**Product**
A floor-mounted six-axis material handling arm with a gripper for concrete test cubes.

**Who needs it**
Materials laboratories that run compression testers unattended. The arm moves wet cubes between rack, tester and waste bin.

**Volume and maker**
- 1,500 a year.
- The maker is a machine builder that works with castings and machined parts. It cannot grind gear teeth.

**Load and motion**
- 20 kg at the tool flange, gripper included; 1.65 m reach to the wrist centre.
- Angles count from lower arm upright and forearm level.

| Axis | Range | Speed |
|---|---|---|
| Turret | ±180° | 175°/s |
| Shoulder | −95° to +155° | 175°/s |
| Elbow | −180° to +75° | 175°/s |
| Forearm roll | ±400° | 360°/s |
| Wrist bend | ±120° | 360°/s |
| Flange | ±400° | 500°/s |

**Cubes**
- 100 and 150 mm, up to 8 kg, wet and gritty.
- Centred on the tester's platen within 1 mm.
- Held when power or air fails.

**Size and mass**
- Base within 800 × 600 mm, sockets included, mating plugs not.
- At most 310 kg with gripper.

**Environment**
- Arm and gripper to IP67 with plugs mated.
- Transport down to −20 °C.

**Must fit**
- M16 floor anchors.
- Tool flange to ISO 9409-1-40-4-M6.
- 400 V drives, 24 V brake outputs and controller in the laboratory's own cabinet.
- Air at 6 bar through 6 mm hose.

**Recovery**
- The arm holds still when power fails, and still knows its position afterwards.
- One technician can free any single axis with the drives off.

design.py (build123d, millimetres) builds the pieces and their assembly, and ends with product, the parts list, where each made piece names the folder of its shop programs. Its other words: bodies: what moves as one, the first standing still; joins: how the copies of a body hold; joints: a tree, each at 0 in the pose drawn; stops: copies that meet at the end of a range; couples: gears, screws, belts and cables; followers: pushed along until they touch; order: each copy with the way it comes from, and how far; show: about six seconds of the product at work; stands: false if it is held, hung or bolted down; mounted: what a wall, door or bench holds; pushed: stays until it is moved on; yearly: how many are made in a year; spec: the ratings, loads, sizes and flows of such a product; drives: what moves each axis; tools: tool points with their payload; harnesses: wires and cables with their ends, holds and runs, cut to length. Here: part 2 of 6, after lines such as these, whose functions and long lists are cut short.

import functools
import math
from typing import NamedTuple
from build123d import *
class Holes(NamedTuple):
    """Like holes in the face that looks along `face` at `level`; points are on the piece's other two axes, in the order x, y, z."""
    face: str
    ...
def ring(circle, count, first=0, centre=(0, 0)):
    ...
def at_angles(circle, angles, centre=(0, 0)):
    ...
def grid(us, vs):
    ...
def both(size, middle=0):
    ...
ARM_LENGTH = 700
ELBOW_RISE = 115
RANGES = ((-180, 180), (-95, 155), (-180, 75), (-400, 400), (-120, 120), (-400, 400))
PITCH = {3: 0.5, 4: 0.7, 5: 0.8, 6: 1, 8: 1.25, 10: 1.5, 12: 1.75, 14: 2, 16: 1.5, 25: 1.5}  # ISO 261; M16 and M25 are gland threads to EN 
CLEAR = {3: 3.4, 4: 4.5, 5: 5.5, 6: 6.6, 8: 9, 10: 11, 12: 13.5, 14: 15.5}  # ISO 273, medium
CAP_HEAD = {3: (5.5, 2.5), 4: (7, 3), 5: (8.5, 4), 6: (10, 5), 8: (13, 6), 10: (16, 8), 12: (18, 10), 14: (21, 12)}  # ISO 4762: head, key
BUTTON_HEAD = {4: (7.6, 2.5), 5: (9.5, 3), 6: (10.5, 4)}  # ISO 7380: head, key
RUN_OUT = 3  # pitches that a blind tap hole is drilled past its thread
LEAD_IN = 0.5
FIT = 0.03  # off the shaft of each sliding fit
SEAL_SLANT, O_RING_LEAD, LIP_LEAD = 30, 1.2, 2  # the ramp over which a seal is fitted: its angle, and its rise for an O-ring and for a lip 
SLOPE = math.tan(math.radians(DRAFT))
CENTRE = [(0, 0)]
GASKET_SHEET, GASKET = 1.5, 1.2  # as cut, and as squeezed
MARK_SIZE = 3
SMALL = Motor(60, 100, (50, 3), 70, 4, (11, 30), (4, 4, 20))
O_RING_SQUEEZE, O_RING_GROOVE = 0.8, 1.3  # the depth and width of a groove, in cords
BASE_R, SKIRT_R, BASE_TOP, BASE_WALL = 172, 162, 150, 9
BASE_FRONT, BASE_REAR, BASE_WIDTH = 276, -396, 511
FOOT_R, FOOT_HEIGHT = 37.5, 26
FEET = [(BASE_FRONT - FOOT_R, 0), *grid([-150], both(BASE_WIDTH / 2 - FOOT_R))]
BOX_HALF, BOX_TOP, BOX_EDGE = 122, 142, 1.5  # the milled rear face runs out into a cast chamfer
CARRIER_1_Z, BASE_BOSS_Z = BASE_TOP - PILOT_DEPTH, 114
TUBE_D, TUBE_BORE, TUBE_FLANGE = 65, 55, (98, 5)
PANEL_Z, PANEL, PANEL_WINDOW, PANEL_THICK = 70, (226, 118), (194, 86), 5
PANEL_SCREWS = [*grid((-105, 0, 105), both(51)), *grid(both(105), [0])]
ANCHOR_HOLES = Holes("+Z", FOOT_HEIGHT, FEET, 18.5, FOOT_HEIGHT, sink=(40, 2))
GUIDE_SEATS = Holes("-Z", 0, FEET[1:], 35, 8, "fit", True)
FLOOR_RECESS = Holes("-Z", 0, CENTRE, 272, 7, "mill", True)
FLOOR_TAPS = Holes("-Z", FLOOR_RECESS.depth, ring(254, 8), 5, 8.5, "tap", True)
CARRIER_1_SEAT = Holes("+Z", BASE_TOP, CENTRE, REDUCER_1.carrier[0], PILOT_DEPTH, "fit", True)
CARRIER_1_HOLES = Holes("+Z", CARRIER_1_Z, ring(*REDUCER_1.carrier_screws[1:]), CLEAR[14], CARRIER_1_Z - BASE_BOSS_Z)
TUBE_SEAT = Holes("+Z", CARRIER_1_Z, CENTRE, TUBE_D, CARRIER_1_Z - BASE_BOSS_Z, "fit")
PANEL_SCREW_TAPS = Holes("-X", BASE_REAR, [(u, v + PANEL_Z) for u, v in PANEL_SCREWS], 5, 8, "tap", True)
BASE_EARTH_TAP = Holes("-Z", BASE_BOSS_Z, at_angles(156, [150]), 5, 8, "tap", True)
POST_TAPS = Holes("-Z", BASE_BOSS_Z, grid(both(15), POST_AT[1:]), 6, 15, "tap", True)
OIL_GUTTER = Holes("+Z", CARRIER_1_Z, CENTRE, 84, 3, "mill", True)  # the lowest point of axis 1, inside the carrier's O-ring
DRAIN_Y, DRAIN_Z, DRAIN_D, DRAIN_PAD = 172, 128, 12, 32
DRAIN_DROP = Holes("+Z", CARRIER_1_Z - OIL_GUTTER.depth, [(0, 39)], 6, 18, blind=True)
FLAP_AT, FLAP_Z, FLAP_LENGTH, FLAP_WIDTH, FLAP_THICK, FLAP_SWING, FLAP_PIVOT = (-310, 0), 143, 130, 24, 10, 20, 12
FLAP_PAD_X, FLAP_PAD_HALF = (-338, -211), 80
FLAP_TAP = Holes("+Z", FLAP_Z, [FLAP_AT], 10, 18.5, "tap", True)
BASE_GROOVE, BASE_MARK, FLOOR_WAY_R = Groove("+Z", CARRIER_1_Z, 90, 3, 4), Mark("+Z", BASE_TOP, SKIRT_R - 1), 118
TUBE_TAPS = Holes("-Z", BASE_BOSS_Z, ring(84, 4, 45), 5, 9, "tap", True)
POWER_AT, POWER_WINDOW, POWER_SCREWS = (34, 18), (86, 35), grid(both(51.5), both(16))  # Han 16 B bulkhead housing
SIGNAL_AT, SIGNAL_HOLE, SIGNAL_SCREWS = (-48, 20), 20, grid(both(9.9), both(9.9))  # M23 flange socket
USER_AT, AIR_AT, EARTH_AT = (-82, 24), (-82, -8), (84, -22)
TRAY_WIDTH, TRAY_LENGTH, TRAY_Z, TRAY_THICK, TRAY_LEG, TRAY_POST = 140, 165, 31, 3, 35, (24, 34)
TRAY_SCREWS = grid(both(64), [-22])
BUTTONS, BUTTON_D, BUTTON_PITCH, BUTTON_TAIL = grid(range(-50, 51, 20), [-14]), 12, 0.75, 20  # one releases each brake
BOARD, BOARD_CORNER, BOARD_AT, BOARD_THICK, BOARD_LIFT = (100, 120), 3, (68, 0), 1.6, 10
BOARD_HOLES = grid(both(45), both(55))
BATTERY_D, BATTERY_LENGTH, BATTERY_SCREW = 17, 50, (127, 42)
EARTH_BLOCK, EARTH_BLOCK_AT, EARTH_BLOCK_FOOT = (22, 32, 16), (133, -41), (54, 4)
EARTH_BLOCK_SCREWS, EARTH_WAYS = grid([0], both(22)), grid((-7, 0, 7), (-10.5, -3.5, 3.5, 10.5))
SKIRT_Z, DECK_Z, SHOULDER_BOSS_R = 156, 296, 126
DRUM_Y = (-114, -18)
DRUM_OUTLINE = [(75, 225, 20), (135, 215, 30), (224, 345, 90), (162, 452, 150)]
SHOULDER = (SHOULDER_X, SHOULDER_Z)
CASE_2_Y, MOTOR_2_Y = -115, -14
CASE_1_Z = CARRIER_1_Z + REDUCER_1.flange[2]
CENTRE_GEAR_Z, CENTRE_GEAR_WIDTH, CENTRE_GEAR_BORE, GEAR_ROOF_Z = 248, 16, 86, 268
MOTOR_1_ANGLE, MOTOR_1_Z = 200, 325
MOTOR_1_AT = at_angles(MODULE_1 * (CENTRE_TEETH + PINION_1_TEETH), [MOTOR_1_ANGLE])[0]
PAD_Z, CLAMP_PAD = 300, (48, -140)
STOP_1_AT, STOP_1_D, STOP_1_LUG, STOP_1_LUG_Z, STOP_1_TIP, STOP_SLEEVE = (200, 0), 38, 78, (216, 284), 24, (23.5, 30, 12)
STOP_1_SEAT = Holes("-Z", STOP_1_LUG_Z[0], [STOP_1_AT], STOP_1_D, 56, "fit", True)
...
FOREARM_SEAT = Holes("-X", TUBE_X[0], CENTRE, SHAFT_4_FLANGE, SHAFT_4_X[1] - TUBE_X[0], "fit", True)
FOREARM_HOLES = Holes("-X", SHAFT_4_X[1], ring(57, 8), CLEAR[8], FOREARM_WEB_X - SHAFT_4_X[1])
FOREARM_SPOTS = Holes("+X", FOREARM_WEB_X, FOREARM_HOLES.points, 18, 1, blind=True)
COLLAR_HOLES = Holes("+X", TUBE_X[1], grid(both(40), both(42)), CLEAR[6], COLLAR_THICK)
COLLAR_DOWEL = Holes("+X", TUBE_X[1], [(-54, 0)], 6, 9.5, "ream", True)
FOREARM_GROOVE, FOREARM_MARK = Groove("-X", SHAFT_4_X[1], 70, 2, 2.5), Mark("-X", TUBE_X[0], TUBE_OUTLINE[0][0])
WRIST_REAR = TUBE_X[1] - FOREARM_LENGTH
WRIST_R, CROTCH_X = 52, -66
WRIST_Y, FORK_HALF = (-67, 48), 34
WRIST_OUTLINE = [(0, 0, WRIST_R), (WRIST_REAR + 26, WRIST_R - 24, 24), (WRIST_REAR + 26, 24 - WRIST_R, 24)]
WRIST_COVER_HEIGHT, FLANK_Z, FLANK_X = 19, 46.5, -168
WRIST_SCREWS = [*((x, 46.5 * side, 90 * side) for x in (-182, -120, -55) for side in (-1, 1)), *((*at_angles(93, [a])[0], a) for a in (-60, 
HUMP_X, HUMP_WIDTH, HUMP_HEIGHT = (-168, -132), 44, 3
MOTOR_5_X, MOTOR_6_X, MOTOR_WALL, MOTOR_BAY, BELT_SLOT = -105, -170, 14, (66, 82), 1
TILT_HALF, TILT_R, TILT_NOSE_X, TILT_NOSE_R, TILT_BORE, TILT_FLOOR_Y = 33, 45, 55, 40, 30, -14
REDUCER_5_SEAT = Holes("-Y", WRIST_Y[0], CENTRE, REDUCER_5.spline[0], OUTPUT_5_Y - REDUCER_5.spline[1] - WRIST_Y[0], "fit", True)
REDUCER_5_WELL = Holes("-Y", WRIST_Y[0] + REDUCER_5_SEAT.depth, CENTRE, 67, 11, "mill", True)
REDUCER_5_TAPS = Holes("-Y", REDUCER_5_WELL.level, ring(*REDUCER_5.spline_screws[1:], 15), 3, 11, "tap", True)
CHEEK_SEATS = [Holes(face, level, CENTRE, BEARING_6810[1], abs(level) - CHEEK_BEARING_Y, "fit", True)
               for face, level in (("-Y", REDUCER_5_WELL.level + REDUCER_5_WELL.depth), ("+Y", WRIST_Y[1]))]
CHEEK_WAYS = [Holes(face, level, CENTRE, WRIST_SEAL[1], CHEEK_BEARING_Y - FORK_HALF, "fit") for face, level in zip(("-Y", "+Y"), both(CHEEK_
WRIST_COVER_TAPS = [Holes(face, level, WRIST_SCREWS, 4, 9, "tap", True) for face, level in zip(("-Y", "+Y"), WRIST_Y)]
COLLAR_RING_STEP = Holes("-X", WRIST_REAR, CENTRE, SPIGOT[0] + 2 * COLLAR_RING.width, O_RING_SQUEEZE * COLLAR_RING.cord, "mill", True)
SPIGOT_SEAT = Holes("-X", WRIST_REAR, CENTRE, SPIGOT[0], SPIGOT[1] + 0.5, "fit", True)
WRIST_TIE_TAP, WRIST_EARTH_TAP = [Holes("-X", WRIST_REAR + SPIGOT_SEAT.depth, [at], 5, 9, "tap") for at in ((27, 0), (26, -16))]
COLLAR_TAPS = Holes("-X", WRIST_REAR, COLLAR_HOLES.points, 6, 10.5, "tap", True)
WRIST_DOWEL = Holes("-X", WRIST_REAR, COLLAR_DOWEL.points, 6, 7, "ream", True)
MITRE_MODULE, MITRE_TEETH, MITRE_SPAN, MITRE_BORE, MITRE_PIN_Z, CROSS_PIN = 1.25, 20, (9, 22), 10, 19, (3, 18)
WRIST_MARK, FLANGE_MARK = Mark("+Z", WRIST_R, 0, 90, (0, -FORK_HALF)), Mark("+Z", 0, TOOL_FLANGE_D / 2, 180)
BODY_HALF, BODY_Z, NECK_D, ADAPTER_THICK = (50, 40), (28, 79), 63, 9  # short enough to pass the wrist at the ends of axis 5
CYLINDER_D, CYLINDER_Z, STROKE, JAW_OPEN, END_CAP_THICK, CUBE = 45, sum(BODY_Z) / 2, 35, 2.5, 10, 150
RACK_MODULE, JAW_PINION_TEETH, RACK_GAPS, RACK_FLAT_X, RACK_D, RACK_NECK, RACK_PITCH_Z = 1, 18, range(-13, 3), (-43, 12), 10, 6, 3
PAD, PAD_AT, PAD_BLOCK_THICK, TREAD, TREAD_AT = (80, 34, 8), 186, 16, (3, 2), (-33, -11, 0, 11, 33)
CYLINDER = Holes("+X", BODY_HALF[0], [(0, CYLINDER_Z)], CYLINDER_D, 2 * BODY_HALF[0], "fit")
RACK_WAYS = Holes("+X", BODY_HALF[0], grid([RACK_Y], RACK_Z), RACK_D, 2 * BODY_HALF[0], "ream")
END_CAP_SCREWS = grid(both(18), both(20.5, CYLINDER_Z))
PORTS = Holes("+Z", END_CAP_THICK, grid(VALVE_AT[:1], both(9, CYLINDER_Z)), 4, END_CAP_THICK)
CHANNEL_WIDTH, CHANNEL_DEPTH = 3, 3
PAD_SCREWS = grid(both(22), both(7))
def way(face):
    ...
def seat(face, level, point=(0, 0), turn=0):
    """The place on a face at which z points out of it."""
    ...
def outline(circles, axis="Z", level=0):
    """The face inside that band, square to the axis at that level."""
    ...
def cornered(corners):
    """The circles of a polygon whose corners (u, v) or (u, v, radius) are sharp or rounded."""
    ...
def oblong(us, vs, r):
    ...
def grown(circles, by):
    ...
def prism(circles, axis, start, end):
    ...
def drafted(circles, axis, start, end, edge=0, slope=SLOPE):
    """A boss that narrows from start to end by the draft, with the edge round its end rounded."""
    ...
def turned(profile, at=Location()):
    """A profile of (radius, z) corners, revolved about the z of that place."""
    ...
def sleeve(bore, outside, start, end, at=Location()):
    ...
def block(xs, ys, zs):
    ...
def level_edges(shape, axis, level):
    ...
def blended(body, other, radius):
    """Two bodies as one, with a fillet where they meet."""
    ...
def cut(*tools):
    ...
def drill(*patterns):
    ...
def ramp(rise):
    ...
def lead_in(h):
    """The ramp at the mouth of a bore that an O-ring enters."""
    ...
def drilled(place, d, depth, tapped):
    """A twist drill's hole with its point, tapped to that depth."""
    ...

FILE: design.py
def slot(a, b, width):
    return [(*a, width / 2), (*b, width / 2)]


def centred(size, r, at=(0, 0)):
    return oblong(both(size[0] / 2, at[0]), both(size[1] / 2, at[1]), r)


def spur_face(module, teeth, backlash):
    """Involute teeth of 20 degrees, the first on +x."""
    pitch, pressure = module * teeth / 2, math.radians(20)
    base, root, tip = pitch * math.cos(pressure), pitch - 1.25 * module, pitch + module
    involute = lambda a: math.tan(a) - a
    half = lambda r: (math.pi * module / 2 - backlash) / (2 * pitch) + involute(pressure) - involute(math.acos(min(base / r, 1)))
    point = lambda r, a: Vector(r * math.cos(a), r * math.sin(a))
    radii, step, edges = (max(base, root), (max(base, root) + tip) / 2 - 0.15 * module, tip), math.tau / teeth, []
    for a in (k * step for k in range(teeth)):
        rise, fall = [point(r, a - half(r)) for r in radii], [point(r, a + half(r)) for r in radii[::-1]]
        edges += [Edge.make_three_point_arc(*rise), Edge.make_three_point_arc(rise[2], point(tip, a), fall[0]), Edge.make_three_point_arc(*fall),
                  Edge.make_three_point_arc(point(root, a + half(root)), point(root, a + step / 2), point(root, a + step - half(root)))]
        if root < base:
            edges += [Edge.make_line(point(root, a - half(root)), rise[0]), Edge.make_line(fall[2], point(root, a + half(root)))]
    return Face(Wire.combine(edges)[0])


def key_floor(shaft, key):
    return shaft / 2 - round(key[1] * 1.2) / 2


def keyway_roof(shaft, key):
    return key_floor(shaft, key) + key[1] + 0.3


def key_outline(key, z):
    return slot((0, z - (key[2] - key[0]) / 2), (0, z + (key[2] - key[0]) / 2), key[0])


def keyseat(shaft, key, z):
    return prism(key_outline(key, z), "X", key_floor(shaft, key), shaft)


def keyway(shaft, key, length):
    return block((0, keyway_roof(shaft, key)), both(key[0] / 2), (-1, length + 1))


def cross_hole(d, z):
    return Holes("+X", d / 2, [(0, z)], CROSS_PIN[0], d)


def o_ring_groove(bore, cord, z, squeeze=O_RING_SQUEEZE):
    return sleeve(bore - 2 * squeeze * cord, bore + 1, *both(O_RING_GROOVE * cord / 2, z))


def face_groove(g):
    return sleeve(*both(g.width, g.bore + g.cord), -O_RING_SQUEEZE * g.cord, 0, seat(g.face, g.level))


def mark_line(m):
    return [at_angles(2 * r, [m.angle], m.centre)[0] for r in (m.r + 6, m.r - 0.5)]


def notch(*marks):
    for m in marks:
        out = float(m.face[0] + "1")
        cut(prism(slot(*mark_line(m), MARK_SIZE), m.face[1], m.level + out, m.level - out * MARK_SIZE))


def angle_strip(thick, path, ys):
    """A bent strip whose underside follows the path of (x, z), turning left with an inner radius of 1.25 thicknesses."""
    points = [Vector(*p) for p in path]
    normals = [Vector(a.Y - b.Y, b.X - a.X).normalized() for a, b in zip(points, points[1:])]
    pairs = list(zip(normals[:1] + normals, normals + normals[-1:]))
    inner = [p + (a + b) * (thick / (1 + a.dot(b))) for p, (a, b) in zip(points, pairs)]
    side = lambda line, r: [(p.X, p.Y, r * (0 < k < len(line) - 1)) for k, p in enumerate(line)]
    return prism(cornered(side(points, 2.25 * thick) + side(inner, 1.25 * thick)[::-1]), "Y", *ys)


ALONG_X = seat("+X", 0)


# ---- Castings. Each has a skin and a cored room; stock is what the foundry leaves on the machined faces.

def base_skin(stock=0):
    front, right, left = FEET
    feet = [(*front, FOOT_R), (232, 128, -60), (0, 0, BASE_R + 12), (-40, 262, -60), (*left, FOOT_R), (-240, 178, -36), (-270, 100, 34),
            (-270, -100, 34), (-240, -178, -36), (*right, FOOT_R), (-40, -262, -60), (0, 0, BASE_R + 12), (232, -128, -60)]
    drum = turned([(0, -10), (BASE_R + 2, -10), (SKIRT_R + 2, BASE_TOP, 5), (0, BASE_TOP)], Rot(0, 0, 180))
    box = drafted(oblong((BASE_REAR - 40, -80), both(BOX_HALF), 20), "Z", -20, BOX_TOP, 10)
    with BuildPart() as skin:
        add([drum, box, drafted(feet, "Z", -5, FOOT_HEIGHT, 4)])
        add(drafted(centred((DRAIN_PAD + 12, 40), 8, (0, DRAIN_Y - 14)), "Z", 0, DRAIN_Z + DRAIN_PAD / 2))
        add(drafted(oblong(FLAP_PAD_X, both(FLAP_PAD_HALF), 8), "Z", BOX_TOP - 2, FLAP_Z + FLAP_THICK, 2))
        add(block((BASE_REAR - stock, 300), both(300), (-stock, 200)), mode=Mode.INTERSECT)
        chamfer([e for e in level_edges(skin.part, "X", BASE_REAR - stock) if (e @ 0.5).Z > 0], BOX_EDGE + stock)
    return skin.part


def base_room(stock=0):
    roof, boss, bore = BASE_TOP - 12, BASE_BOSS_Z - stock, TUBE_D / 2 - 4
    with BuildPart() as room:
        add(block((BASE_REAR + 14, -100), both(BOX_HALF - BASE_WALL - 3), (BASE_WALL + 1, BOX_TOP - BASE_WALL)))
        fillet(room.edges().filter_by(Axis.X), 6)
        cut(sleeve(0, 290, 0, BASE_TOP), screw_boss(FLAP_TAP, FLAP_AT))
        add(turned([(0, -8), (FLOOR_WAY_R, -8), (FLOOR_WAY_R, 21), (137, 21, 3), (140, BASE_WALL, 3), (BASE_R - BASE_WALL, BASE_WALL, 6), (SKIRT_R + 2 - BASE_WALL, roof, 8),
                    (96, roof, 8), (90, boss), (bore, boss), (bore, BASE_TOP + 8), (0, BASE_TOP + 8)]))
        add(prism(centred(PANEL_WINDOW, 10, (0, PANEL_Z)), "X", BASE_REAR - 8, BASE_REAR + 20))
        cut(prism(slot((0, DRAIN_Z + 2), (0, BASE_TOP), 2 * DRAIN_D + 1), "Y", 80, BASE_R))  # the oil drains through this rib
    return room.part


FLAP_POCKET = [(*p, FLAP_WIDTH / 2 + 0.1) for p in (FLAP_AT, *at_angles(2 * FLAP_LENGTH + 4, both(FLAP_SWING), FLAP_AT))]
DRAIN_1 = [(seat("+Y", DRAIN_Y, (0, DRAIN_Z)), *hole) for hole in ((16, 19, 14.5), (DRAIN_D, DRAIN_Y - DRAIN_DROP.points[0][1] - 1, 0))]
TUBE_MOUTH = TUBE_SEAT._replace(face="-Z", level=BASE_BOSS_Z)


def make_base():
    with BuildPart() as base:
        add(base_skin())
        cut(base_room())
        drill(ANCHOR_HOLES, GUIDE_SEATS, FLOOR_RECESS, FLOOR_TAPS, CARRIER_1_SEAT, CARRIER_1_HOLES, TUBE_SEAT, TUBE_TAPS, PANEL_SCREW_TAPS, BASE_EARTH_TAP)
        cut(face_groove(BASE_GROOVE), lead_in(TUBE_MOUTH), prism(FLAP_POCKET, "Z", FLAP_Z, SKIRT_Z), block(both(DRAIN_PAD), (DRAIN_Y, 200), both(DRAIN_PAD / 2 + 1, DRAIN_Z)))
        drill(OIL_GUTTER, DRAIN_DROP, POST_TAPS, FLAP_TAP)
        for hole in DRAIN_1:
            cut(drilled(*hole))
        notch(BASE_MARK)
    return base.part


def turret_skin(stock=0):
    outer, inner = DRUM_Y
    lean, foot = 460 * math.tan(math.radians(1.1)), SKIRT_Z - 6
    with BuildPart() as drum:
        add(prism(DRUM_OUTLINE, "Y", outer - 10, inner + 10))
        add(prism(cornered([(outer - 2, 160), (inner + 3, 160), (inner + 3 - lean, 620), (outer - 2 + lean, 620)]), "X", -50, 400), mode=Mode.INTERSECT)
        fillet(drum.faces().sort_by(Axis.Y)[0].edges(), 20)
        fillet(drum.faces().sort_by(Axis.Y)[-1].edges(), 12)
    skirt = turned([(0, foot), (SKIRT_R, foot), (SKIRT_R - 4, DECK_Z, 36), (0, DECK_Z)], Rot(0, 0, MOTOR_1_ANGLE))
    with BuildPart() as skin:
        add(blended(skirt, drum.part, 8))
        add(drafted(centred((144, 144), 28), "Z", foot, MOTOR_1_Z + stock).moved(seat("+Z", 0, MOTOR_1_AT, MOTOR_1_ANGLE)))
        add(sleeve(0, 2 * SHOULDER_BOSS_R, CASE_2_Y - stock, -82, seat("+Y", 0, SHOULDER)))
        add(prism(centred((138, 138), 20, SHOULDER), "Y", -40, MOTOR_2_Y + stock))
        add(drafted(centred((62, 46), 12, CLAMP_PAD), "Z", foot, PAD_Z + stock))
        add(drafted(disc(CHIMNEY_R + 1.5), "Z", DECK_Z - 5, CHIMNEY_Z, 2))  # the cable transit seals in this chimney
        add(drafted(slot(CENTRE[0], at_angles(80, [MOTOR_1_ANGLE])[0], 50), "Z", DECK_Z - 5, MOTOR_1_Z - 3))
        add(drafted(slot((SKIRT_R - 22, 0), STOP_1_AT, STOP_1_LUG), "Z", *STOP_1_LUG_Z, 6))
        add(drafted(oblong((-68, -28), (-184, -120), 12), "Z", foot, 314, 4))  # the buffers meet these two horns 3 degrees past the range
        add(drafted([(85, -105, 20), (110, -176, 20)], "Z", foot, 226, 4))
        cut(block(both(400), both(400), (0, SKIRT_Z - stock)))
    return skin.part


def turret_room(stock=0):
    seat_z, shoulder, motor = CASE_1_Z - stock, seat("+Y", 0, SHOULDER), seat("+Z", 0, MOTOR_1_AT, MOTOR_1_ANGLE)
    with BuildPart() as sump:
        add(prism([(100, 330, 24), (134, 281, -24), (183, 262, 24), (262, 336, 30), (*DRUM_OUTLINE[-1][:2], DRUM_OUTLINE[-1][2] - 12)], "Y", DRUM_Y[0] + 16, DRUM_Y[1] - 14))
        fillet(sump.edges().filter_by(Plane.XZ), 8)
        cut(sleeve(0, 250, -130, CASE_2_Y + CASE_2_SEAT.depth, shoulder), sleeve(0, 170, MOTOR_2_Y - MOTOR_2_SEAT.depth, 0, shoulder))
        add([sleeve(0, CASE_2_SEAT.d - 8, CASE_2_Y - 8, -70, shoulder), sleeve(0, MOTOR_2_SEAT.d - 8, -60, MOTOR_2_Y + 8, shoulder)])
    with BuildPart() as room:
        add(turned([(0, SKIRT_Z - 8), (SKIRT_R - 10, SKIRT_Z - 8), (SKIRT_R - 13, 268, 8), (129, 268, 8), (129, seat_z), (0, seat_z)]))
        add(drafted(oblong((20, 62), both(60), 18), "Z", SKIRT_Z - 7, 296, 6).moved(motor))
        cut(turned([(0, 222), (43, 222, 8), (43, 310), (0, 310)], motor), sleeve(0, 256, seat_z + 1, 320))
        cut(*[drafted(slot((118, y), (170, y), 14), "Z", 280, seat_z + 8) for y in both(30)])  # two ribs tie the stop's lug to the inner wall
        add(turned([(0, 180), (95.5, 180), (95.5, GEAR_ROOF_Z, 3), (CABLE_WAY_1 / 2, GEAR_ROOF_Z), (CABLE_WAY_1 / 2, CHIMNEY_Z + 8), (0, CHIMNEY_Z + 8)]))
        add(turned([(0, 232), (33, 232, 4), (33, MOTOR_1_Z + 8), (0, MOTOR_1_Z + 8)], motor))
    return [room.part, sump.part]


def make_turret():
    with BuildPart() as turret:
        add(turret_skin())
        cut(*turret_room())
        drill(CASE_1_SEAT, CASE_1_TAPS, GEAR_BEARING_SEAT, GEAR_BEARING_RELIEF, TUBE_SEAL_SEAT, MOTOR_1_SEAT, MOTOR_1_TAPS)
        drill(CASE_2_SEAT, CASE_2_TAPS, MOTOR_2_SEAT, MOTOR_2_TAPS, OIL_PORT_1, OIL_PORT_2, DRAIN_2, CLAMP_PAD_TAPS, TUBE_END_WAY, STOP_1_SEAT, STOP_1_TAP)
        cut(lead_in(CASE_1_SEAT), lead_in(CASE_2_SEAT))
        notch(*TURRET_MARKS)
    return turret.part


def arm_section(z, half, outer, inner, outer_r, inner_r, wall=0):
    side = [(half - wall - (ARM_PARTING - outer) * 2 * SLOPE, outer + wall, outer_r - wall), (half - wall, ARM_PARTING),
            (half - wall - (inner - ARM_PARTING) * SLOPE, inner - wall, inner_r - wall)]
    return outline(cornered(side + [(-x, *rest) for x, *rest in side[::-1]]), "Z", z)


def arm_inlet(end):
    """The seat of the gland at the lower arm's lower (0) or upper (1) end."""
    slant = math.radians(INLET_SLANT)
    return Location(Plane((0, *INLETS[end]), x_dir=(1, 0, 0), z_dir=(0, -math.sin(slant), math.cos(slant) * (2 * end - 1))))


def arm_skin(stock=0):
    (low_out, low_in), (up_out, up_in) = LOWER_HUB_Y, UPPER_HUB_Y
    shoulder, elbow = seat("+Y", 0, turn=90), seat("+Y", 0, ELBOW_AT, 270)
    pad_y = both(BUFFER_SIDE / 2 + 2, BUFFER_AT[0])
    with BuildPart() as skin:
        loft([arm_section(*row) for row in ARM_ROWS])
        cut(turned([(0, up_in - 4), (ELBOW_RELIEF_R, up_in - 4, 5), (ELBOW_RELIEF_R + 3, -120), (0, -120)], elbow))
        cut(turned([(0, low_in - 4), (SHOULDER_RELIEF_R, low_in - 4, 4), (SHOULDER_RELIEF_R + 20, -130), (0, -130)], shoulder))
        add(turned([(0, low_out - 2), (LOWER_HUB_R - 11, low_out - 2, 8), (LOWER_HUB_R - 1, low_out + 8, 8), (LOWER_HUB_R, ARM_PARTING),
                    (LOWER_HUB_R - 1.5, low_in + stock), (0, low_in + stock)], shoulder))
        add(turned([(0, up_out), (UPPER_HUB_R - 23, up_out, 12), (UPPER_HUB_R - 1, up_out + 22, 16), (UPPER_HUB_R, ARM_PARTING),
                    (UPPER_HUB_R - 1, up_in + stock), (0, up_in + stock)], elbow))
        add([turned([(0, -76), (21, -76), (19, 0, 2), (0, 0)], arm_inlet(end)) for end in (0, 1)])
        add([drafted(centred((2 * (BUFFER_X + 4), BUFFER_SIDE + 6), 10, (0, BUFFER_AT[1])), "Y", ARM_PARTING, y, 8) for y in pad_y])  # the milled faces run out into these rounds
        add([drafted(grown(centred(LID, 20, (0, z)), 2), "Y", WINDOW_Y - 12, WINDOW_Y + stock) for z in WINDOW_Z])
        add(turned([(0, -14), (14, -14), (12, stock), (0, stock)], seat("-Y", PIPE_CLIP_Y, PIPE_CLIP_TAP.points[0])))
        add([drafted([(x, z, DRESS_BOSS_R + 1)], "Y", ARM_PARTING - 12, y, 4) for x, y, z in DRESS_BOSSES])
        add([drafted([(*STOP_3_HOLE.points[0], STOP_3_BOSS_R + 1)], "Y", ARM_PARTING, y, edge) for y, edge in ((STOP_3_HOLE.level + stock, 0), (ARM_PARTING - 16, 14))])
    return skin.part


def screw_boss(h, at):
    """What keeps a tapped hole from breaking into the sealed room behind a wall."""
    deep = h.depth + RUN_OUT * PITCH[h.d] + 4
    return turned([(0, -deep), (h.d + 3, -deep, 3), (h.d + 4, 0), (0, 0)], seat(h.face, h.level, at))


def arm_room(stock=0):
    lug = ARM_EARTH_TAP.points[0]
    with BuildPart() as room:
        loft([arm_section(*row, ARM_WALL) for row in ARM_ROWS])
        cut(prism(grown(HUB_COVER_OUTLINE, 12), "Y", -300, LOWER_HUB_Y[0] + 16), sleeve(0, 2 * SHOULDER_RELIEF_R + 30, LOWER_HUB_Y[1] - 16, -100, seat("+Y", 0, turn=90)))
        cut(sleeve(0, 164, -300, -100, seat("+Y", 0, turn=90)), block(both(200), (-300, -100), (0, 56)))
        cut(sleeve(0, 2 * ELBOW_RELIEF_R + 22, UPPER_HUB_Y[1] - 14, -100, seat("+Y", 0, ELBOW_AT, 270)), block(both(200), (-300, -100), (ARM_LENGTH - 76, 800)))
        add([prism(centred(WINDOW, 22, (0, z)), "Y", -170, WINDOW_Y + 8) for z in WINDOW_Z])
        cut(*[screw_boss(h, p) for h in (LID_TAPS, *BUFFER_TAPS) for p in h.points])
        cut(*[sleeve(0, 34, -42, 0, arm_inlet(end)) for end in (0, 1)])  # the inlets break through square faces, and leave no edge that cuts
        cut(drafted([(*STOP_3_HOLE.points[0], STOP_3_BOSS_R)], "Y", STOP_3_HOLE.level, STOP_3_HOLE.level - 38, 6))
        cut(prism(slot(lug, (0, lug[1] + 20), 22), "Y", WINDOW_Y - 23, WINDOW_Y - 14), prism(centred((22, 14), 5, (0, lug[1] + 25)), "Y", WINDOW_Y - 22, WINDOW_Y),
            sleeve(0, 18, -6, stock, seat("+Y", ARM_EARTH_TAP.level, lug)))
    return room.part


STOP_3_BORE = seat(STOP_3_HOLE.face, STOP_3_HOLE.level, STOP_3_HOLE.points[0]), STOP_3_HOLE.d, STOP_3_HOLE.depth + 1, 0


def make_lower_arm():
    with BuildPart() as arm:
        add(arm_skin())
        cut(arm_room())
        cut(prism(grown(HUB_COVER_OUTLINE, 1.5), "Y", -300, LOWER_HUB_Y[0]))
        cut(*[block((side * BUFFER_X, side * 120), both(40, BUFFER_AT[0]), both(40, BUFFER_AT[1])) for side in (-1, 1)])
        cut(drilled(*STOP_3_BORE), *[drilled(arm_inlet(end), GLAND_THREAD, ARM_INLET_DEPTH, GLAND_TAPPED) for end in (0, 1)])
        drill(CARRIER_2_SEAT, CARRIER_2_HOLES, CARRIER_3_SEAT, CARRIER_3_HOLES, LOWER_WELL, UPPER_WELL, CAP_RECESS)
        drill(CAP_TAPS, HUB_COVER_TAPS, LID_TAPS, *BUFFER_TAPS, PIPE_CLIP_TAP, ARM_EARTH_TAP)
        notch(*ARM_MARKS)
    return arm.part


def housing_circles(x, half, bottom, top, low_r, top_r, wall=0):
    side = [(0, bottom + wall - half * SLOPE), (half - wall, bottom + wall, low_r - wall), (half - wall, top - wall - half * SLOPE, top_r - wall), (0, top - wall)]
    return cornered(side + [(-y, *rest) for y, *rest in side[2:0:-1]])


def end_outline(row, rise=0):
    """The outline of what is screwed to an end of the elbow housing."""
    _, half, bottom, top, low_r, top_r = row
    return cornered([(y, z - 1 - rise, r) for y, z, r in ((half, bottom, low_r), (half, top, top_r), (-half, top, top_r), (-half, bottom, low_r))])


NOSE_OUTLINE, REAR_OUTLINE = end_outline(HOUSING_ROWS[-1], ELBOW_RISE), end_outline(HOUSING_ROWS[0])
PLATE_SLOT, HOUSING_SLOT = [slot(*grid(both(DOWEL_TRAVEL, y), [z]), LONG_DOWEL[0]) for y, z in (NOSE_DOWELS.points[1], HOUSING_DOWELS_AT[1])]
POD_SEAT = Location(Plane((*POD_INLET, POD_AT[1]), x_dir=(0, 0, 1), z_dir=(math.sin(math.radians(POD_SLANT)), -math.cos(math.radians(POD_SLANT)), 0)))


def elbow_skin(stock=0):
    right, left = BARREL_Y
    pod = turned([(0, -95), (POD_R - 4, -95), (POD_R, 0), (POD_R - 2, 50, 30), (0, 50)], seat("+Y", 0, POD_AT, 180))
    with BuildPart() as skin:
        loft([outline(housing_circles(*row), "X", row[0]) for row in HOUSING_ROWS])
        if stock:
            extrude(skin.faces().filter_by(Plane.YZ), stock)
        add(turned([(0, right - stock), (NECK_R, right - stock), (NECK_R + 1, -100, 40), (BARREL_R - 2, -62, 60), (BARREL_R, 0),
                    (BARREL_R - 3, left + stock), (0, left + stock)], seat("+Y", 0, turn=270)))
        add(pod.cut(block(both(90), both(90), (0, 120)).moved(POD_SEAT)))
        add([drafted(pad, "Y", OUTLET_Y + 12, OUTLET_Y - stock) for pad in (slot(*OUTLETS, 32), [(*CONDUIT_CLIP_TAP.points[0], 11)])])
        add([drafted(slot(*[at_angles(2 * r, [a])[0] for r in (NECK_R - 6, STOP_3_R)], 2 * LUG_R + 1.5), "Y", -80, LUG_Y, 2) for a in LUG_ANGLES])
        add(drafted(centred(OIL_PADS, 5), "Y", -70, OIL_3_Y - 15))
        add([drafted(oblong(TOP_PAD_X, (TOP_PAD_Z - 20, TOP_PAD_Z), 6), "Y", 0, y, 4) for y in both(TOP_PAD_HALF)])
    return skin.part


def elbow_room(stock=0):
    (rear, front), (right, left), bore, sealed = HOUSING_X, BARREL_Y, ADAPTER_STEP.d / 2 - 3, ADAPTER_STEP.level + ADAPTER_STEP.depth
    with BuildPart() as room:
        loft([outline(housing_circles(*row, HOUSING_WALL), "X", row[0]) for row in HOUSING_ROWS])
        add(block((rear + 16, front - 8), both(200), both(300)), mode=Mode.INTERSECT)
        add([prism(grown(REAR_OUTLINE, -16), "X", rear - 8, rear + 30), prism(grown(end_outline(HOUSING_ROWS[-1]), -9), "X", front - 20, front + 8)])
        cut(*[prism(slot(p, (p[0] * 1.3, (p[1] - ELBOW_RISE) * 1.3 + ELBOW_RISE), 22), "X", front - 26, front + 9) for p in NOSE_TAPS.points + HOUSING_DOWELS_AT])
        add(turned([(0, right - 8), (bore, right - 8), (bore, sealed), (NECK_R - 6, sealed, 5), (BARREL_R - 10, -60, 40),
                    (BARREL_R - 11, left - 16, 5), (BARREL_MOUTH_R, left - 16), (BARREL_MOUTH_R, left + 8), (0, left + 8)], seat("+Y", 0, turn=270)))
        add(turned([(0, -18), (POD_R - 10, -18, 16), (POD_R - 10, 41, 22), (0, 41)], seat("+Y", 0, POD_AT, 180)))
        cut(prism(oblong((rear + 3, rear + 13), both(6), 4), "Z", *HOUSING_ROWS[0][2:4]))  # the harness is tied to this bar
        cut(screw_boss(CONDUIT_CLIP_TAP, CONDUIT_CLIP_TAP.points[0]), prism(slot(*ROLL_BRACKET_TAP.points, *ELBOW_EARTH_TAP.points, 18), "X", rear - stock, rear + 14))
    return room.part


def make_elbow_housing():
    with BuildPart() as housing:
        add(elbow_skin())
        cut(elbow_room())
        cut(drilled(POD_SEAT, GLAND_THREAD, POD_INLET_DEPTH, GLAND_TAPPED))
        drill(ADAPTER_SEAT, ADAPTER_STEP, CASE_3_TAPS, BARREL_TAPS, REAR_TAPS, NOSE_TAPS, HOUSING_DOWEL, OUTLET_TAPS, CONDUIT_CLIP_TAP)
        drill(ELBOW_EARTH_TAP, ROLL_BRACKET_TAP, *OIL_PORTS_3, *OIL_WAYS_3)
        cut(lead_in(ADAPTER_SEAT), lead_in(ADAPTER_STEP), prism(HOUSING_SLOT, "X", HOUSING_DOWEL.level - HOUSING_DOWEL.depth, HOUSING_DOWEL.level))
        notch(ELBOW_MARK)
    return housing.part

def nose_skin(stock=0):
    with BuildPart() as skin:
        add(drafted(NOSE_OUTLINE, "X", PLATE_X - stock, NOSE_FACE_X, 4))
        cut(*[drafted(slot(p, (p[0] * 1.3, p[1] * 1.3), SCALLOP), "X", NOSE_FACE_X - NOSE_HOLES.sink[1] + 2, NOSE_FACE_X + 1, slope=-SLOPE) for p in NOSE_SCREWS])
        add(turned([(0, NOSE_CONE[0][1]), *NOSE_CONE[:-1], (NOSE_CONE[-1][0] - stock / 4, NOSE_TIP_X + stock), (0, NOSE_TIP_X + stock)], ALONG_X))
    return skin.part


def nose_room(stock=0):
    (rear, front), bore = BEARINGS_4_X, NOSE_BORE.d / 2 - 4
    with BuildPart() as room:
        add(drafted(grown(NOSE_OUTLINE, -9), "X", PLATE_X - 8, NOSE_FACE_X - 9, 3))
        cut(*[drafted(slot(p, (p[0] * 1.3, p[1] * 1.3), 30), "X", NOSE_FACE_X, PLATE_X - 10) for p in NOSE_SCREWS])
        cut(*[drafted(slot(p, (p[0] * 1.3, p[1]), 20), "X", NOSE_FACE_X, PLATE_X - 10) for p in NOSE_DOWELS.points])
        add(turned([(0, 160), (bore, 160), (bore, rear + 22), (74, rear + 22, 8), (66, front - 6, 8), (bore, front - 6), (bore, NOSE_TIP_X + 8), (0, NOSE_TIP_X + 8)], ALONG_X))
        add(turned([(56, 160), (77, 160), (75, rear + 13, 6), (58, rear + 13, 6)], ALONG_X))
    return room.part


def make_nose():
    with BuildPart() as nose:
        add(nose_skin())
        cut(nose_room())
        drill(NOSE_HOLES, NOSE_BORE, RETAINER_TAPS, OIL_PORT_4, DRAIN_4, NOSE_DOWELS)
        cut(face_groove(NOSE_GROOVE))
    return nose.part


def forearm_skin(stock=0):
    (start, end), (low, high) = TUBE_X, COLLAR_Y
    lean, tip, spigot = WRIST_R * SLOPE, end + SPIGOT[1] + stock, (SPIGOT[0] - FIT) / 2 + stock
    collar = cornered([(high, 0), (high - lean, WRIST_R, 16), (low + lean, WRIST_R, 22), (low, 0), (low + lean, -WRIST_R, 22), (high - lean, -WRIST_R, 16)])
    with BuildPart() as skin:
        add(prism(collar, "X", end - COLLAR_THICK - 3, end + stock))
        fillet(level_edges(skin.part, "X", end - COLLAR_THICK - 3), 9)
        add(turned([(0, start - stock), (TUBE_OUTLINE[0][0] + stock / 7, start - stock), *TUBE_OUTLINE[1:], (TUBE_R, end - 5), (0, end - 5)], ALONG_X))
        add(turned([(0, end - 8), (spigot, end - 8), (spigot, tip), (0, tip)], ALONG_X))
    return skin.part


def forearm_room(stock=0):
    way_r, end = SHAFT_4_BORE / 2, TUBE_X[1] + 12
    return turned([(0, TUBE_X[0] - 8), (way_r, TUBE_X[0] - 8), (way_r, FOREARM_WEB_X), (50, FOREARM_WEB_X, 6), (45, 380, 300), (FOREARM_BORE / 2, 500, 900),
                   (FOREARM_BORE / 2, end), (0, end)], ALONG_X)


def make_forearm():
    with BuildPart() as forearm:
        add(forearm_skin())
        cut(forearm_room())
        cut(sleeve(2 * TUBE_R + 4, 220, TUBE_X[1] - COLLAR_THICK - 6, TUBE_X[1] - COLLAR_THICK, ALONG_X))
        chamfer(forearm.faces().sort_by(Axis.X)[-1].outer_wire().edges(), LEAD_IN)
        drill(FOREARM_SEAT, FOREARM_HOLES, FOREARM_SPOTS, COLLAR_HOLES, COLLAR_DOWEL)
        cut(face_groove(FOREARM_GROOVE))
        notch(FOREARM_MARK)
    return forearm.part


def wrist_skin(stock=0):
    rear, (low, high) = WRIST_REAR - stock, WRIST_Y
    with BuildPart() as skin:
        add(prism([(0, 0, WRIST_R), (rear, WRIST_R, 0), (rear, -WRIST_R, 0)], "Y", low - stock, high + stock))
        cut(*[drafted(oblong((FLANK_X, -40), both(FORK_HALF - 1), 14), "Z", side * (WRIST_R + 1), side * FLANK_Z, 3, 0.5) for side in (-1, 1)])
        cut(*[sleeve(0, 2 * TILT_NOSE_R + 3, TILT_NOSE_X, 130, Rot(0, end, 0) * ALONG_X) for end in RANGES[4]])  # room for the tilt housing at the ends of its range
    return skin.part


def wrist_room(stock=0):
    (low, high), (length, width) = WRIST_Y, MOTOR_BAY
    with BuildPart() as room:
        add(prism(oblong((MOTOR_6_X - length / 2, MOTOR_5_X + length / 2), both(width / 2), 18), "Y", low + MOTOR_WALL + 2, high - MOTOR_WALL - 2))
        add([prism(centred(MOTOR_BAY, 18, (MOTOR_5_X, 0)), "Y", 0, high + 8), prism(centred(MOTOR_BAY, 18, (MOTOR_6_X, 0)), "Y", low - 8, 0)])
        add(prism(oblong((-30, 18), both(38), 22), "X", WRIST_REAR - 8, MOTOR_6_X))
    return room.part


FORK_GAP = oblong((CROTCH_X, 100), both(FORK_HALF), 10.5)
MOTOR_SEATS = [("+Y", WRIST_Y[0] + MOTOR_WALL, MOTOR_5_X), ("-Y", WRIST_Y[1] - MOTOR_WALL, MOTOR_6_X)]


def motor_pocket(x):
    return centred((SMALL.side + 2 * BELT_SLOT + 1, SMALL.side + 1), 10.5, (x, 0))


def motor_slots(x):
    """The pilot's and the screws' slots, in which a wrist motor slides to tension its belt."""
    return [slot((u - BELT_SLOT, v), (u + BELT_SLOT, v), d) for (u, v), d in (((x, 0), SMALL.pilot[0] + 0.2), *((p, CLEAR[4]) for p in ring(SMALL.circle, 4, 45, (x, 0))))]


def make_wrist_housing():
    with BuildPart() as housing:
        add(wrist_skin())
        cut(wrist_room())
        cut(prism(FORK_GAP, "Z", -60, 60))
        for face, level, x in MOTOR_SEATS:
            cut(prism(motor_pocket(x), "Y", level, level + 4 * way(face).Y))
            cut(*[prism(s, "Y", *both(MOTOR_WALL + 1, level)) for s in motor_slots(x)])
        drill(REDUCER_5_SEAT, REDUCER_5_WELL, REDUCER_5_TAPS, *CHEEK_SEATS, *CHEEK_WAYS, *WRIST_COVER_TAPS)
        drill(SPIGOT_SEAT, COLLAR_RING_STEP, COLLAR_TAPS, WRIST_DOWEL, WRIST_TIE_TAP, WRIST_EARTH_TAP)
        notch(WRIST_MARK)
    return housing.part


# ---- Covers and gaskets

class Cover(NamedTuple):
    rim: list
    height: float
    edge: float
    slope: float
    screws: list  # u, v and the way its notch opens
    thread: int
    wall: float = 3
    hump: tuple = ()  # the outline of a raised panel
    gate: tuple = ()  # u, v and the way from there to a moulded cover's gate
    blend: float = 0  # the radius inside, where a notch meets the shell
    root: float = 0  # the radius round the floor of a notch


def disc(r):
    return [(0, 0, r)]


MOULDED_RADII = {"blend": 1.5, "root": 1}
GATE_POCKET = 1.2, 8, 1.6  # reach, width and depth; it keeps the gate's vestige off the seat, and lies outside the line that seals
HUB_COVER = Cover(HUB_COVER_OUTLINE, HUB_COVER_HEIGHT, 12, 0.2, HUB_COVER_SCREWS, 5, gate=(0, 0, 270), **MOULDED_RADII)
MOTOR_COVER = Cover(disc(BARREL_R - 4), MOTOR_COVER_HEIGHT, 16, 0.2, BARREL_SCREWS, 5, gate=BARREL_SCREWS[3], **MOULDED_RADII)
REAR_COVER = Cover(REAR_OUTLINE, REAR_COVER_DEPTH, 24, 0.1, REAR_SCREWS, 5, gate=REAR_SCREWS[1], **MOULDED_RADII)
WRIST_COVER = Cover(WRIST_OUTLINE, WRIST_COVER_HEIGHT, 16, 0.2, WRIST_SCREWS, 4, 3, slot(*grid(HUMP_X, [0]), HUMP_WIDTH))


def notches(c, more, start, root=0):
    width = CAP_HEAD[c.thread][0] + 2.5 + 2 * more
    wells = [drafted(slot((u, v), at_angles(60, [a], (u, v))[0], width), "Z", start, c.height + 1, slope=-1.5 * SLOPE) for u, v, a in c.screws]
    return [well.fillet(root, level_edges(well, "Z", start)) if root else well for well in wells]


def cover_skin(c, stock=0):
    with BuildPart() as skin:
        add(drafted(grown(c.rim, stock * c.slope), "Z", -stock, c.height, c.edge, c.slope))
        cut(*notches(c, 0, c.wall, c.root))
        if c.hump:
            add(drafted(c.hump, "Z", c.height, c.height + HUMP_HEIGHT, 2, 1))
    return skin.part


def cover_room(c):
    with BuildPart() as room:
        add(drafted(grown(c.rim, 4 * c.slope - c.wall), "Z", -4, c.height - c.wall, c.edge - c.wall, c.slope))
        dome, wells = room.part.shell(), notches(c, c.wall - 0.3, -5)
        cut(*wells)
        if c.blend:
            on_dome = [e for e in room.edges() if (e @ 0.5).Z > 0 and dome.distance_to(e @ 0.5) < 1e-3]
            fillet([e for e in on_dome if any(well.distance_to(e @ 0.5) < 1e-3 for well in wells)], c.blend)
        if c.hump:
            add(drafted(grown(c.hump, -c.wall / 2), "Z", c.height - c.wall, c.height - c.wall + HUMP_HEIGHT, slope=1))
    return room.part


def cover_holes(c):
    return Holes("-Z", 0, c.screws, CLEAR[c.thread], c.wall)


def gate_seat(c):
    """The gate's place on the rim, with x pointing outward."""
    u, v, angle = c.gate
    out = Vector(1, 0).rotate(Axis.Z, angle)
    return Pos(u, v) * Rot(0, 0, angle) * Pos(max(out.dot(Vector(x - u, y - v)) + r for x, y, r in c.rim), 0)


def gate_pocket(c):
    reach, width, depth = GATE_POCKET
    return drafted(centred((2 * reach, width), 0.8), "Z", 0, depth, slope=c.slope).moved(gate_seat(c))


def cover(c, *more):
    with BuildPart() as shell:
        add(cover_skin(c))
        cut(cover_room(c))
        if c.gate:
            cut(gate_pocket(c))
        drill(cover_holes(c), *more)
    return shell.part


PLUG_WAY = Holes("+Z", HUB_COVER_HEIGHT, [(0, PLUG_Z)], PLUG_HOLE, HUB_COVER.wall)


def make_hub_cover():
    return cover(HUB_COVER, PLUG_WAY)


def make_motor_cover():
    return cover(MOTOR_COVER)


def make_rear_cover():
    return cover(REAR_COVER)


def make_wrist_cover():
    return cover(WRIST_COVER)


def flat(rim, thick, windows=(), holes=()):
    """A piece of sheet: its rim, its windows, and its round holes as (points, diameter)."""
    with BuildPart() as sheet:
        extrude(outline(rim), thick, dir=(0, 0, 1))
        for window in windows:
            extrude(outline(window), thick, dir=(0, 0, 1), mode=Mode.SUBTRACT)
        for points, d in holes:
            with Locations(*[(*p[:2], thick) for p in points]):
                Hole(d / 2)
    return sheet.part


def shifted(points, by):
    return [(u + by[0], v + by[1]) for u, v in points]


END_CAP_OUTLINE = oblong(both(BODY_HALF[1]), (BODY_Z[0], BODY_Z[1] - 0.4), 2)  # clear of the rails
MOTOR_GASKET, REAR_GASKET, WRIST_GASKET = [(c.rim, GASKET_SHEET, [grown(c.rim, -width)], [(c.screws, CLEAR[c.thread])]) for c, width in ((MOTOR_COVER, 16), (REAR_COVER, 15), (WRIST_COVER, 11))]
PANEL_GASKET = centred(PANEL, 8), GASKET_SHEET, [centred(PANEL_WINDOW, 10)], [(PANEL_SCREWS, CLEAR[5])]
FLOOR_GASKET = disc(FLOOR_RECESS.d / 2 - 1), GASKET_SHEET, [disc(FLOOR_WAY_R)], [(FLOOR_TAPS.points, CLEAR[5])]
LID_GASKET = centred(LID, 20), GASKET_SHEET, [centred(WINDOW, 22)], [(LID_SCREWS, CLEAR[5])]
END_GASKET = END_CAP_OUTLINE, GASKET_SHEET, [], [(END_CAP_SCREWS, CLEAR[4]), (CYLINDER.points, CYLINDER_D), (RACK_WAYS.points, RACK_D + 0.5), (PORTS.points, CHANNEL_WIDTH)]


def make_motor_gasket():
    return flat(*MOTOR_GASKET)


def make_rear_gasket():
    return flat(*REAR_GASKET)


def make_wrist_gasket():
    return flat(*WRIST_GASKET)


def make_panel_gasket():
    return flat(*PANEL_GASKET)


def make_floor_gasket():
    return flat(*FLOOR_GASKET)


def make_lid_gasket():
    return flat(*LID_GASKET)


def make_end_gasket():
    return flat(*END_GASKET)


def make_floor_cover():
    return flat(disc(FLOOR_RECESS.d / 2 - 1), LID_THICK, holes=[(FLOOR_TAPS.points, CLEAR[5])])


def make_arm_lid():
    return flat(centred(LID, 20), LID_THICK, holes=[(LID_SCREWS, CLEAR[5])])


def make_elbow_cap():
    return flat(disc(CAP_RECESS.d / 2 - 0.5), CAP_RECESS.depth, holes=[(CAP_SCREWS, CLEAR[5]), (CENTRE, PLUG_HOLE)])


PANEL_HOLES = [(PANEL_SCREWS + TRAY_SCREWS, CLEAR[5]), ([SIGNAL_AT], SIGNAL_HOLE), ([USER_AT, AIR_AT], 16.3), (BUTTONS, BUTTON_D + 0.3)]
PANEL_TAPS = [Holes("+Z", PANEL_THICK, points, d, PANEL_THICK, "tap") for points, d in
              ((shifted(POWER_SCREWS, POWER_AT), 4), (shifted(SIGNAL_SCREWS, SIGNAL_AT), 3), ([EARTH_AT], 6))]


def make_connector_plate():
    with BuildPart() as plate:
        add(flat(centred(PANEL, 8), PANEL_THICK, [centred(POWER_WINDOW, 2, POWER_AT)], PANEL_HOLES))
        drill(*PANEL_TAPS)
    return plate.part


# ---- Brackets

TRAY_HOLES = [*[Holes("-X", 0, shifted(points, (0, PANEL_Z - TRAY_Z)), d, TRAY_THICK) for points, d in ((TRAY_SCREWS, CLEAR[5]), (BUTTONS, BUTTON_D + 0.5))],
              Holes("+Z", TRAY_THICK, [BATTERY_SCREW], CLEAR[5], TRAY_THICK)]
STANDOFF_HOLES = Holes("+Z", TRAY_THICK, shifted(BOARD_HOLES, BOARD_AT), 4.2, TRAY_THICK)
EARTH_BLOCK_TAPS = Holes("+Z", TRAY_THICK, shifted(EARTH_BLOCK_SCREWS, EARTH_BLOCK_AT), 4, TRAY_THICK, "tap")
BRACKET_HOLES = Holes("+Z", BRACKET_THICK, grid([0], both(15)), CLEAR[6], BRACKET_THICK)
BRACKET_HEEL, POST_WIDTH, TRAY_SHOULDER = 10, 20, TRAY_LENGTH - 18
POST_PATH = [(-BRACKET_HEEL, 0), (22, 0), (68, 46), (68, 70)]
POST_HOLES = BRACKET_HOLES._replace(level=TRAY_THICK, depth=TRAY_THICK)
CLAMP_SEAT = Pos(CLAMP_REACH, 0, 0) * Rot(0, -CLAMP_SLANT, 0) * Pos(CLAMP_TAB / 2, 0, BRACKET_THICK)


def make_board_tray():
    with BuildPart() as tray:
        add(angle_strip(TRAY_THICK, [(0, TRAY_LEG), (0, 0), (TRAY_LENGTH, 0), (TRAY_LENGTH, TRAY_POST[1])], both(TRAY_WIDTH / 2)))
        cut(*[block((TRAY_SHOULDER, 200), (side * TRAY_POST[0] / 2, side * 100), (-1, 60)) for side in (-1, 1)])
        drill(*TRAY_HOLES, STANDOFF_HOLES, EARTH_BLOCK_TAPS)
    return tray.part


def make_tie_post():
    with BuildPart() as post:
        add(angle_strip(TRAY_THICK, POST_PATH, both(BRACKET_WIDTH / 2)))
        cut(*[block((BRACKET_HEEL, 80), (side * POST_WIDTH / 2, side * 40), (-1, 80)) for side in (-1, 1)])
        drill(POST_HOLES)
    return post.part


FLAP_OUTLINE, FLAP_EYE = slot((0, 0), (FLAP_LENGTH, 0), FLAP_WIDTH), Holes("+Z", FLAP_THICK - 0.2, CENTRE, FLAP_PIVOT, FLAP_THICK - 0.2, "ream")


def make_stop_flap():
    return flat(FLAP_OUTLINE, FLAP_EYE.depth, holes=[(CENTRE, FLAP_PIVOT)])


WRIST_TIE, WRIST_TIE_WIDTH = [(-7, 0), (14, 0), (14, 135)], 14


def make_wrist_tie():
    with BuildPart() as tongue:
        add(angle_strip(LID_THICK, WRIST_TIE, both(WRIST_TIE_WIDTH / 2)))
        drill(Holes("+Z", LID_THICK, CENTRE, CLEAR[5], LID_THICK))
    return tongue.part


ROLL_BRACKET, ROLL_BRACKET_WIDTH, ROLL_BUNDLE_D = [(-7, 0), (13, 0), (13, 25)], 15, 8
ROLL_CLIP_HOLE = Holes("-X", ROLL_BRACKET[1][0] - LID_THICK, [(0, 16)], CLEAR[5], LID_THICK)


def make_roll_bracket():
    with BuildPart() as bracket:
        add(angle_strip(LID_THICK, ROLL_BRACKET, both(ROLL_BRACKET_WIDTH / 2)))
        drill(Holes("+Z", LID_THICK, CENTRE, CLEAR[5], LID_THICK), ROLL_CLIP_HOLE)
    return bracket.part


def make_clamp_bracket():
    with BuildPart() as bracket:
        add(angle_strip(BRACKET_THICK, [(-BRACKET_HEEL, 0), (CLAMP_REACH, 0), *at_angles(2 * CLAMP_TAB, [CLAMP_SLANT], (CLAMP_REACH, 0))], both(BRACKET_WIDTH / 2)))
        cut(sleeve(0, 6, -BRACKET_THICK - 1, 1, CLAMP_SEAT))
        drill(BRACKET_HOLES)
    return bracket.part


def make_measuring_board():
    return flat(centred(BOARD, BOARD_CORNER), BOARD_THICK, holes=[(BOARD_HOLES, 3.2)])


def make_air_pipe():
    with BuildPart() as pipe:
        with BuildSketch():
            Circle(PIPE_D / 2)
            Circle(PIPE_D / 2 - PIPE_WALL, mode=Mode.SUBTRACT)
        extrude(amount=PIPE_Z[1] - PIPE_Z[0])
    return pipe.part


SPACER = {4: (4.3, 6), 6: (6.4, 8)}  # bore and outside of the steel sleeves on which screws in rubber are tightened


def rubber_block(size, thick, edge, screws, thread, floor):
    head, r = BUTTON_HEAD[thread][0] / 2 + 0.7, 0.96 * SPACER[thread][1] / 2  # the rubber grips its sleeves
    with BuildPart() as rubber:
        add(drafted(centred(size, 6), "Z", 0, thick, edge, 2 * SLOPE))
        cut(*[turned([(0, -1), (r, -1), (r, floor), (head, floor), (head + 0.5, thick + 1), (0, thick + 1)], Pos(*p)) for p in screws])
    return rubber.part


BUFFER_FLOOR, PAD_FLOOR = 10, 3


def make_buffer():
    return rubber_block((BUFFER_SIDE, BUFFER_SIDE), BUFFER_THICK, 3, CENTRE, 6, BUFFER_FLOOR)


def make_jaw_pad():
    with BuildPart() as pad:
        add(rubber_block(PAD[:2], PAD[2], 1, PAD_SCREWS, 4, PAD_FLOOR))
        cut(*[drafted(slot(*grid([u], both(PAD[1])), TREAD[0]), "Z", PAD[2], PAD[2] - TREAD[1], slope=0.1) for u in TREAD_AT])
    return pad.part


# ---- Turned pieces. A profile is the outside from the low end up, then the bore from the high end down.

def broken(r, z, dr, dz, size=LEAD_IN):
    """The two points of a chamfer at a corner: first the one on the end face, then the one on the round."""
    return [(r + dr * size, z), (r, z + dz * size)]


def stepped(*steps, inside=False):
    """Diameters in a row, each as (d, from, to), with the first and the last edge chamfered."""
    points, dr = [(d / 2, z) for d, *ends in steps for z in ends], 1 if inside else -1
    return [*broken(*points[0], dr, 1), *points[1:-1], *broken(*points[-1], dr, -1)[::-1]]


def ramped(profile, rise, high=False):
    """The same with a seal's ramp in place of the chamfer at one end; in a bore the rise is negative."""
    way_in = -1 if high else 1
    (_, end), (r, _), *rest = profile[::way_in]
    return [(r - rise, end), (r, end + way_in * ramp(abs(rise))), *rest][::way_in]


def seal_journal(d, start, end):
    """A diameter that a wrist seal mounts from its start."""
    return [(d / 2 - O_RING_LEAD, start), (d / 2, start + ramp(O_RING_LEAD)), (d / 2, end)]


def lathe_work(outside, bore=(), at=Location()):
    return turned([*outside, *(bore[::-1] or [(0, outside[-1][1]), (0, outside[0][1])])], at)


LINER_WALL, LINER_COLLAR, LINER_RISE, LINER_FLOAT = 3, 2, 3, 1  # a cable liner's wall, its collar's length and rise
TUBE_LENGTH, TUBE_GROOVE_Z = TUBE_END_WAY.level + TUBE_END_WAY.depth - LINER_FLOAT - LINER_COLLAR - BASE_BOSS_Z, 16
CABLE_TUBE = (ramped(stepped((TUBE_FLANGE[0], -TUBE_FLANGE[1], 0), (TUBE_D - FIT, 0, TUBE_LENGTH)), LIP_LEAD, high=True), stepped((TUBE_BORE, -TUBE_FLANGE[1], TUBE_LENGTH), inside=True))
TUBE_HOLES = Holes("-Z", -TUBE_FLANGE[1], TUBE_TAPS.points, CLEAR[5], TUBE_FLANGE[1])


def make_cable_tube():
    with BuildPart() as tube:
        add(lathe_work(*CABLE_TUBE))
        cut(o_ring_groove(TUBE_D, 2.5, TUBE_GROOVE_Z))
        drill(TUBE_HOLES)
    return tube.part


STOP_1_Z = SKIRT_Z - STOP_SLEEVE[2], STOP_1_SEAT.level + STOP_1_SEAT.depth
TURRET_STOP = stepped((STOP_1_TIP, STOP_1_Z[0], SKIRT_Z), (STOP_1_D - 2 * FIT, SKIRT_Z, STOP_1_Z[1])), ()
TURRET_STOP_NECK = STOP_1_NECK[0], STOP_1_D, *both(STOP_1_NECK[1] / 2, STOP_1_TAP.points[0][1])


def make_turret_stop():
    with BuildPart() as pin:
        add(lathe_work(*TURRET_STOP))
        cut(sleeve(*TURRET_STOP_NECK))
    return pin.part


def liner(bore, start, shoulder):
    """A plastic tube with flared mouths, pressed up to its collar into a bore in which wires twist."""
    end = shoulder + LINER_COLLAR
    inside = stepped((bore - 2 * LINER_WALL, start, end), inside=True)
    return stepped((bore + 0.1, start, shoulder), (bore + 2 * LINER_RISE, shoulder, end)), ramped(ramped(inside, -1.5), -1.5, high=True)


# The collars hold the liners when cold shrinks them loose: one lies between cable tube and turret, the other between roll shaft and forearm.
LINER_SEAT = SHAFT_4_BORE + 2 * LINER_RISE + 1, SHAFT_4_X[1] - LINER_FLOAT - LINER_COLLAR, SHAFT_4_X[1]
TUBE_LINER, SHAFT_LINER = liner(TUBE_BORE, -TUBE_FLANGE[1] - 2, TUBE_LENGTH), liner(SHAFT_4_BORE, SHAFT_4_X[0] - 2, LINER_SEAT[1])


def make_tube_liner():
    with BuildPart() as tube:
        add(lathe_work(*TUBE_LINER))
    return tube.part


def make_shaft_liner():
    with BuildPart() as tube:
        add(lathe_work(*SHAFT_LINER))
    return tube.part
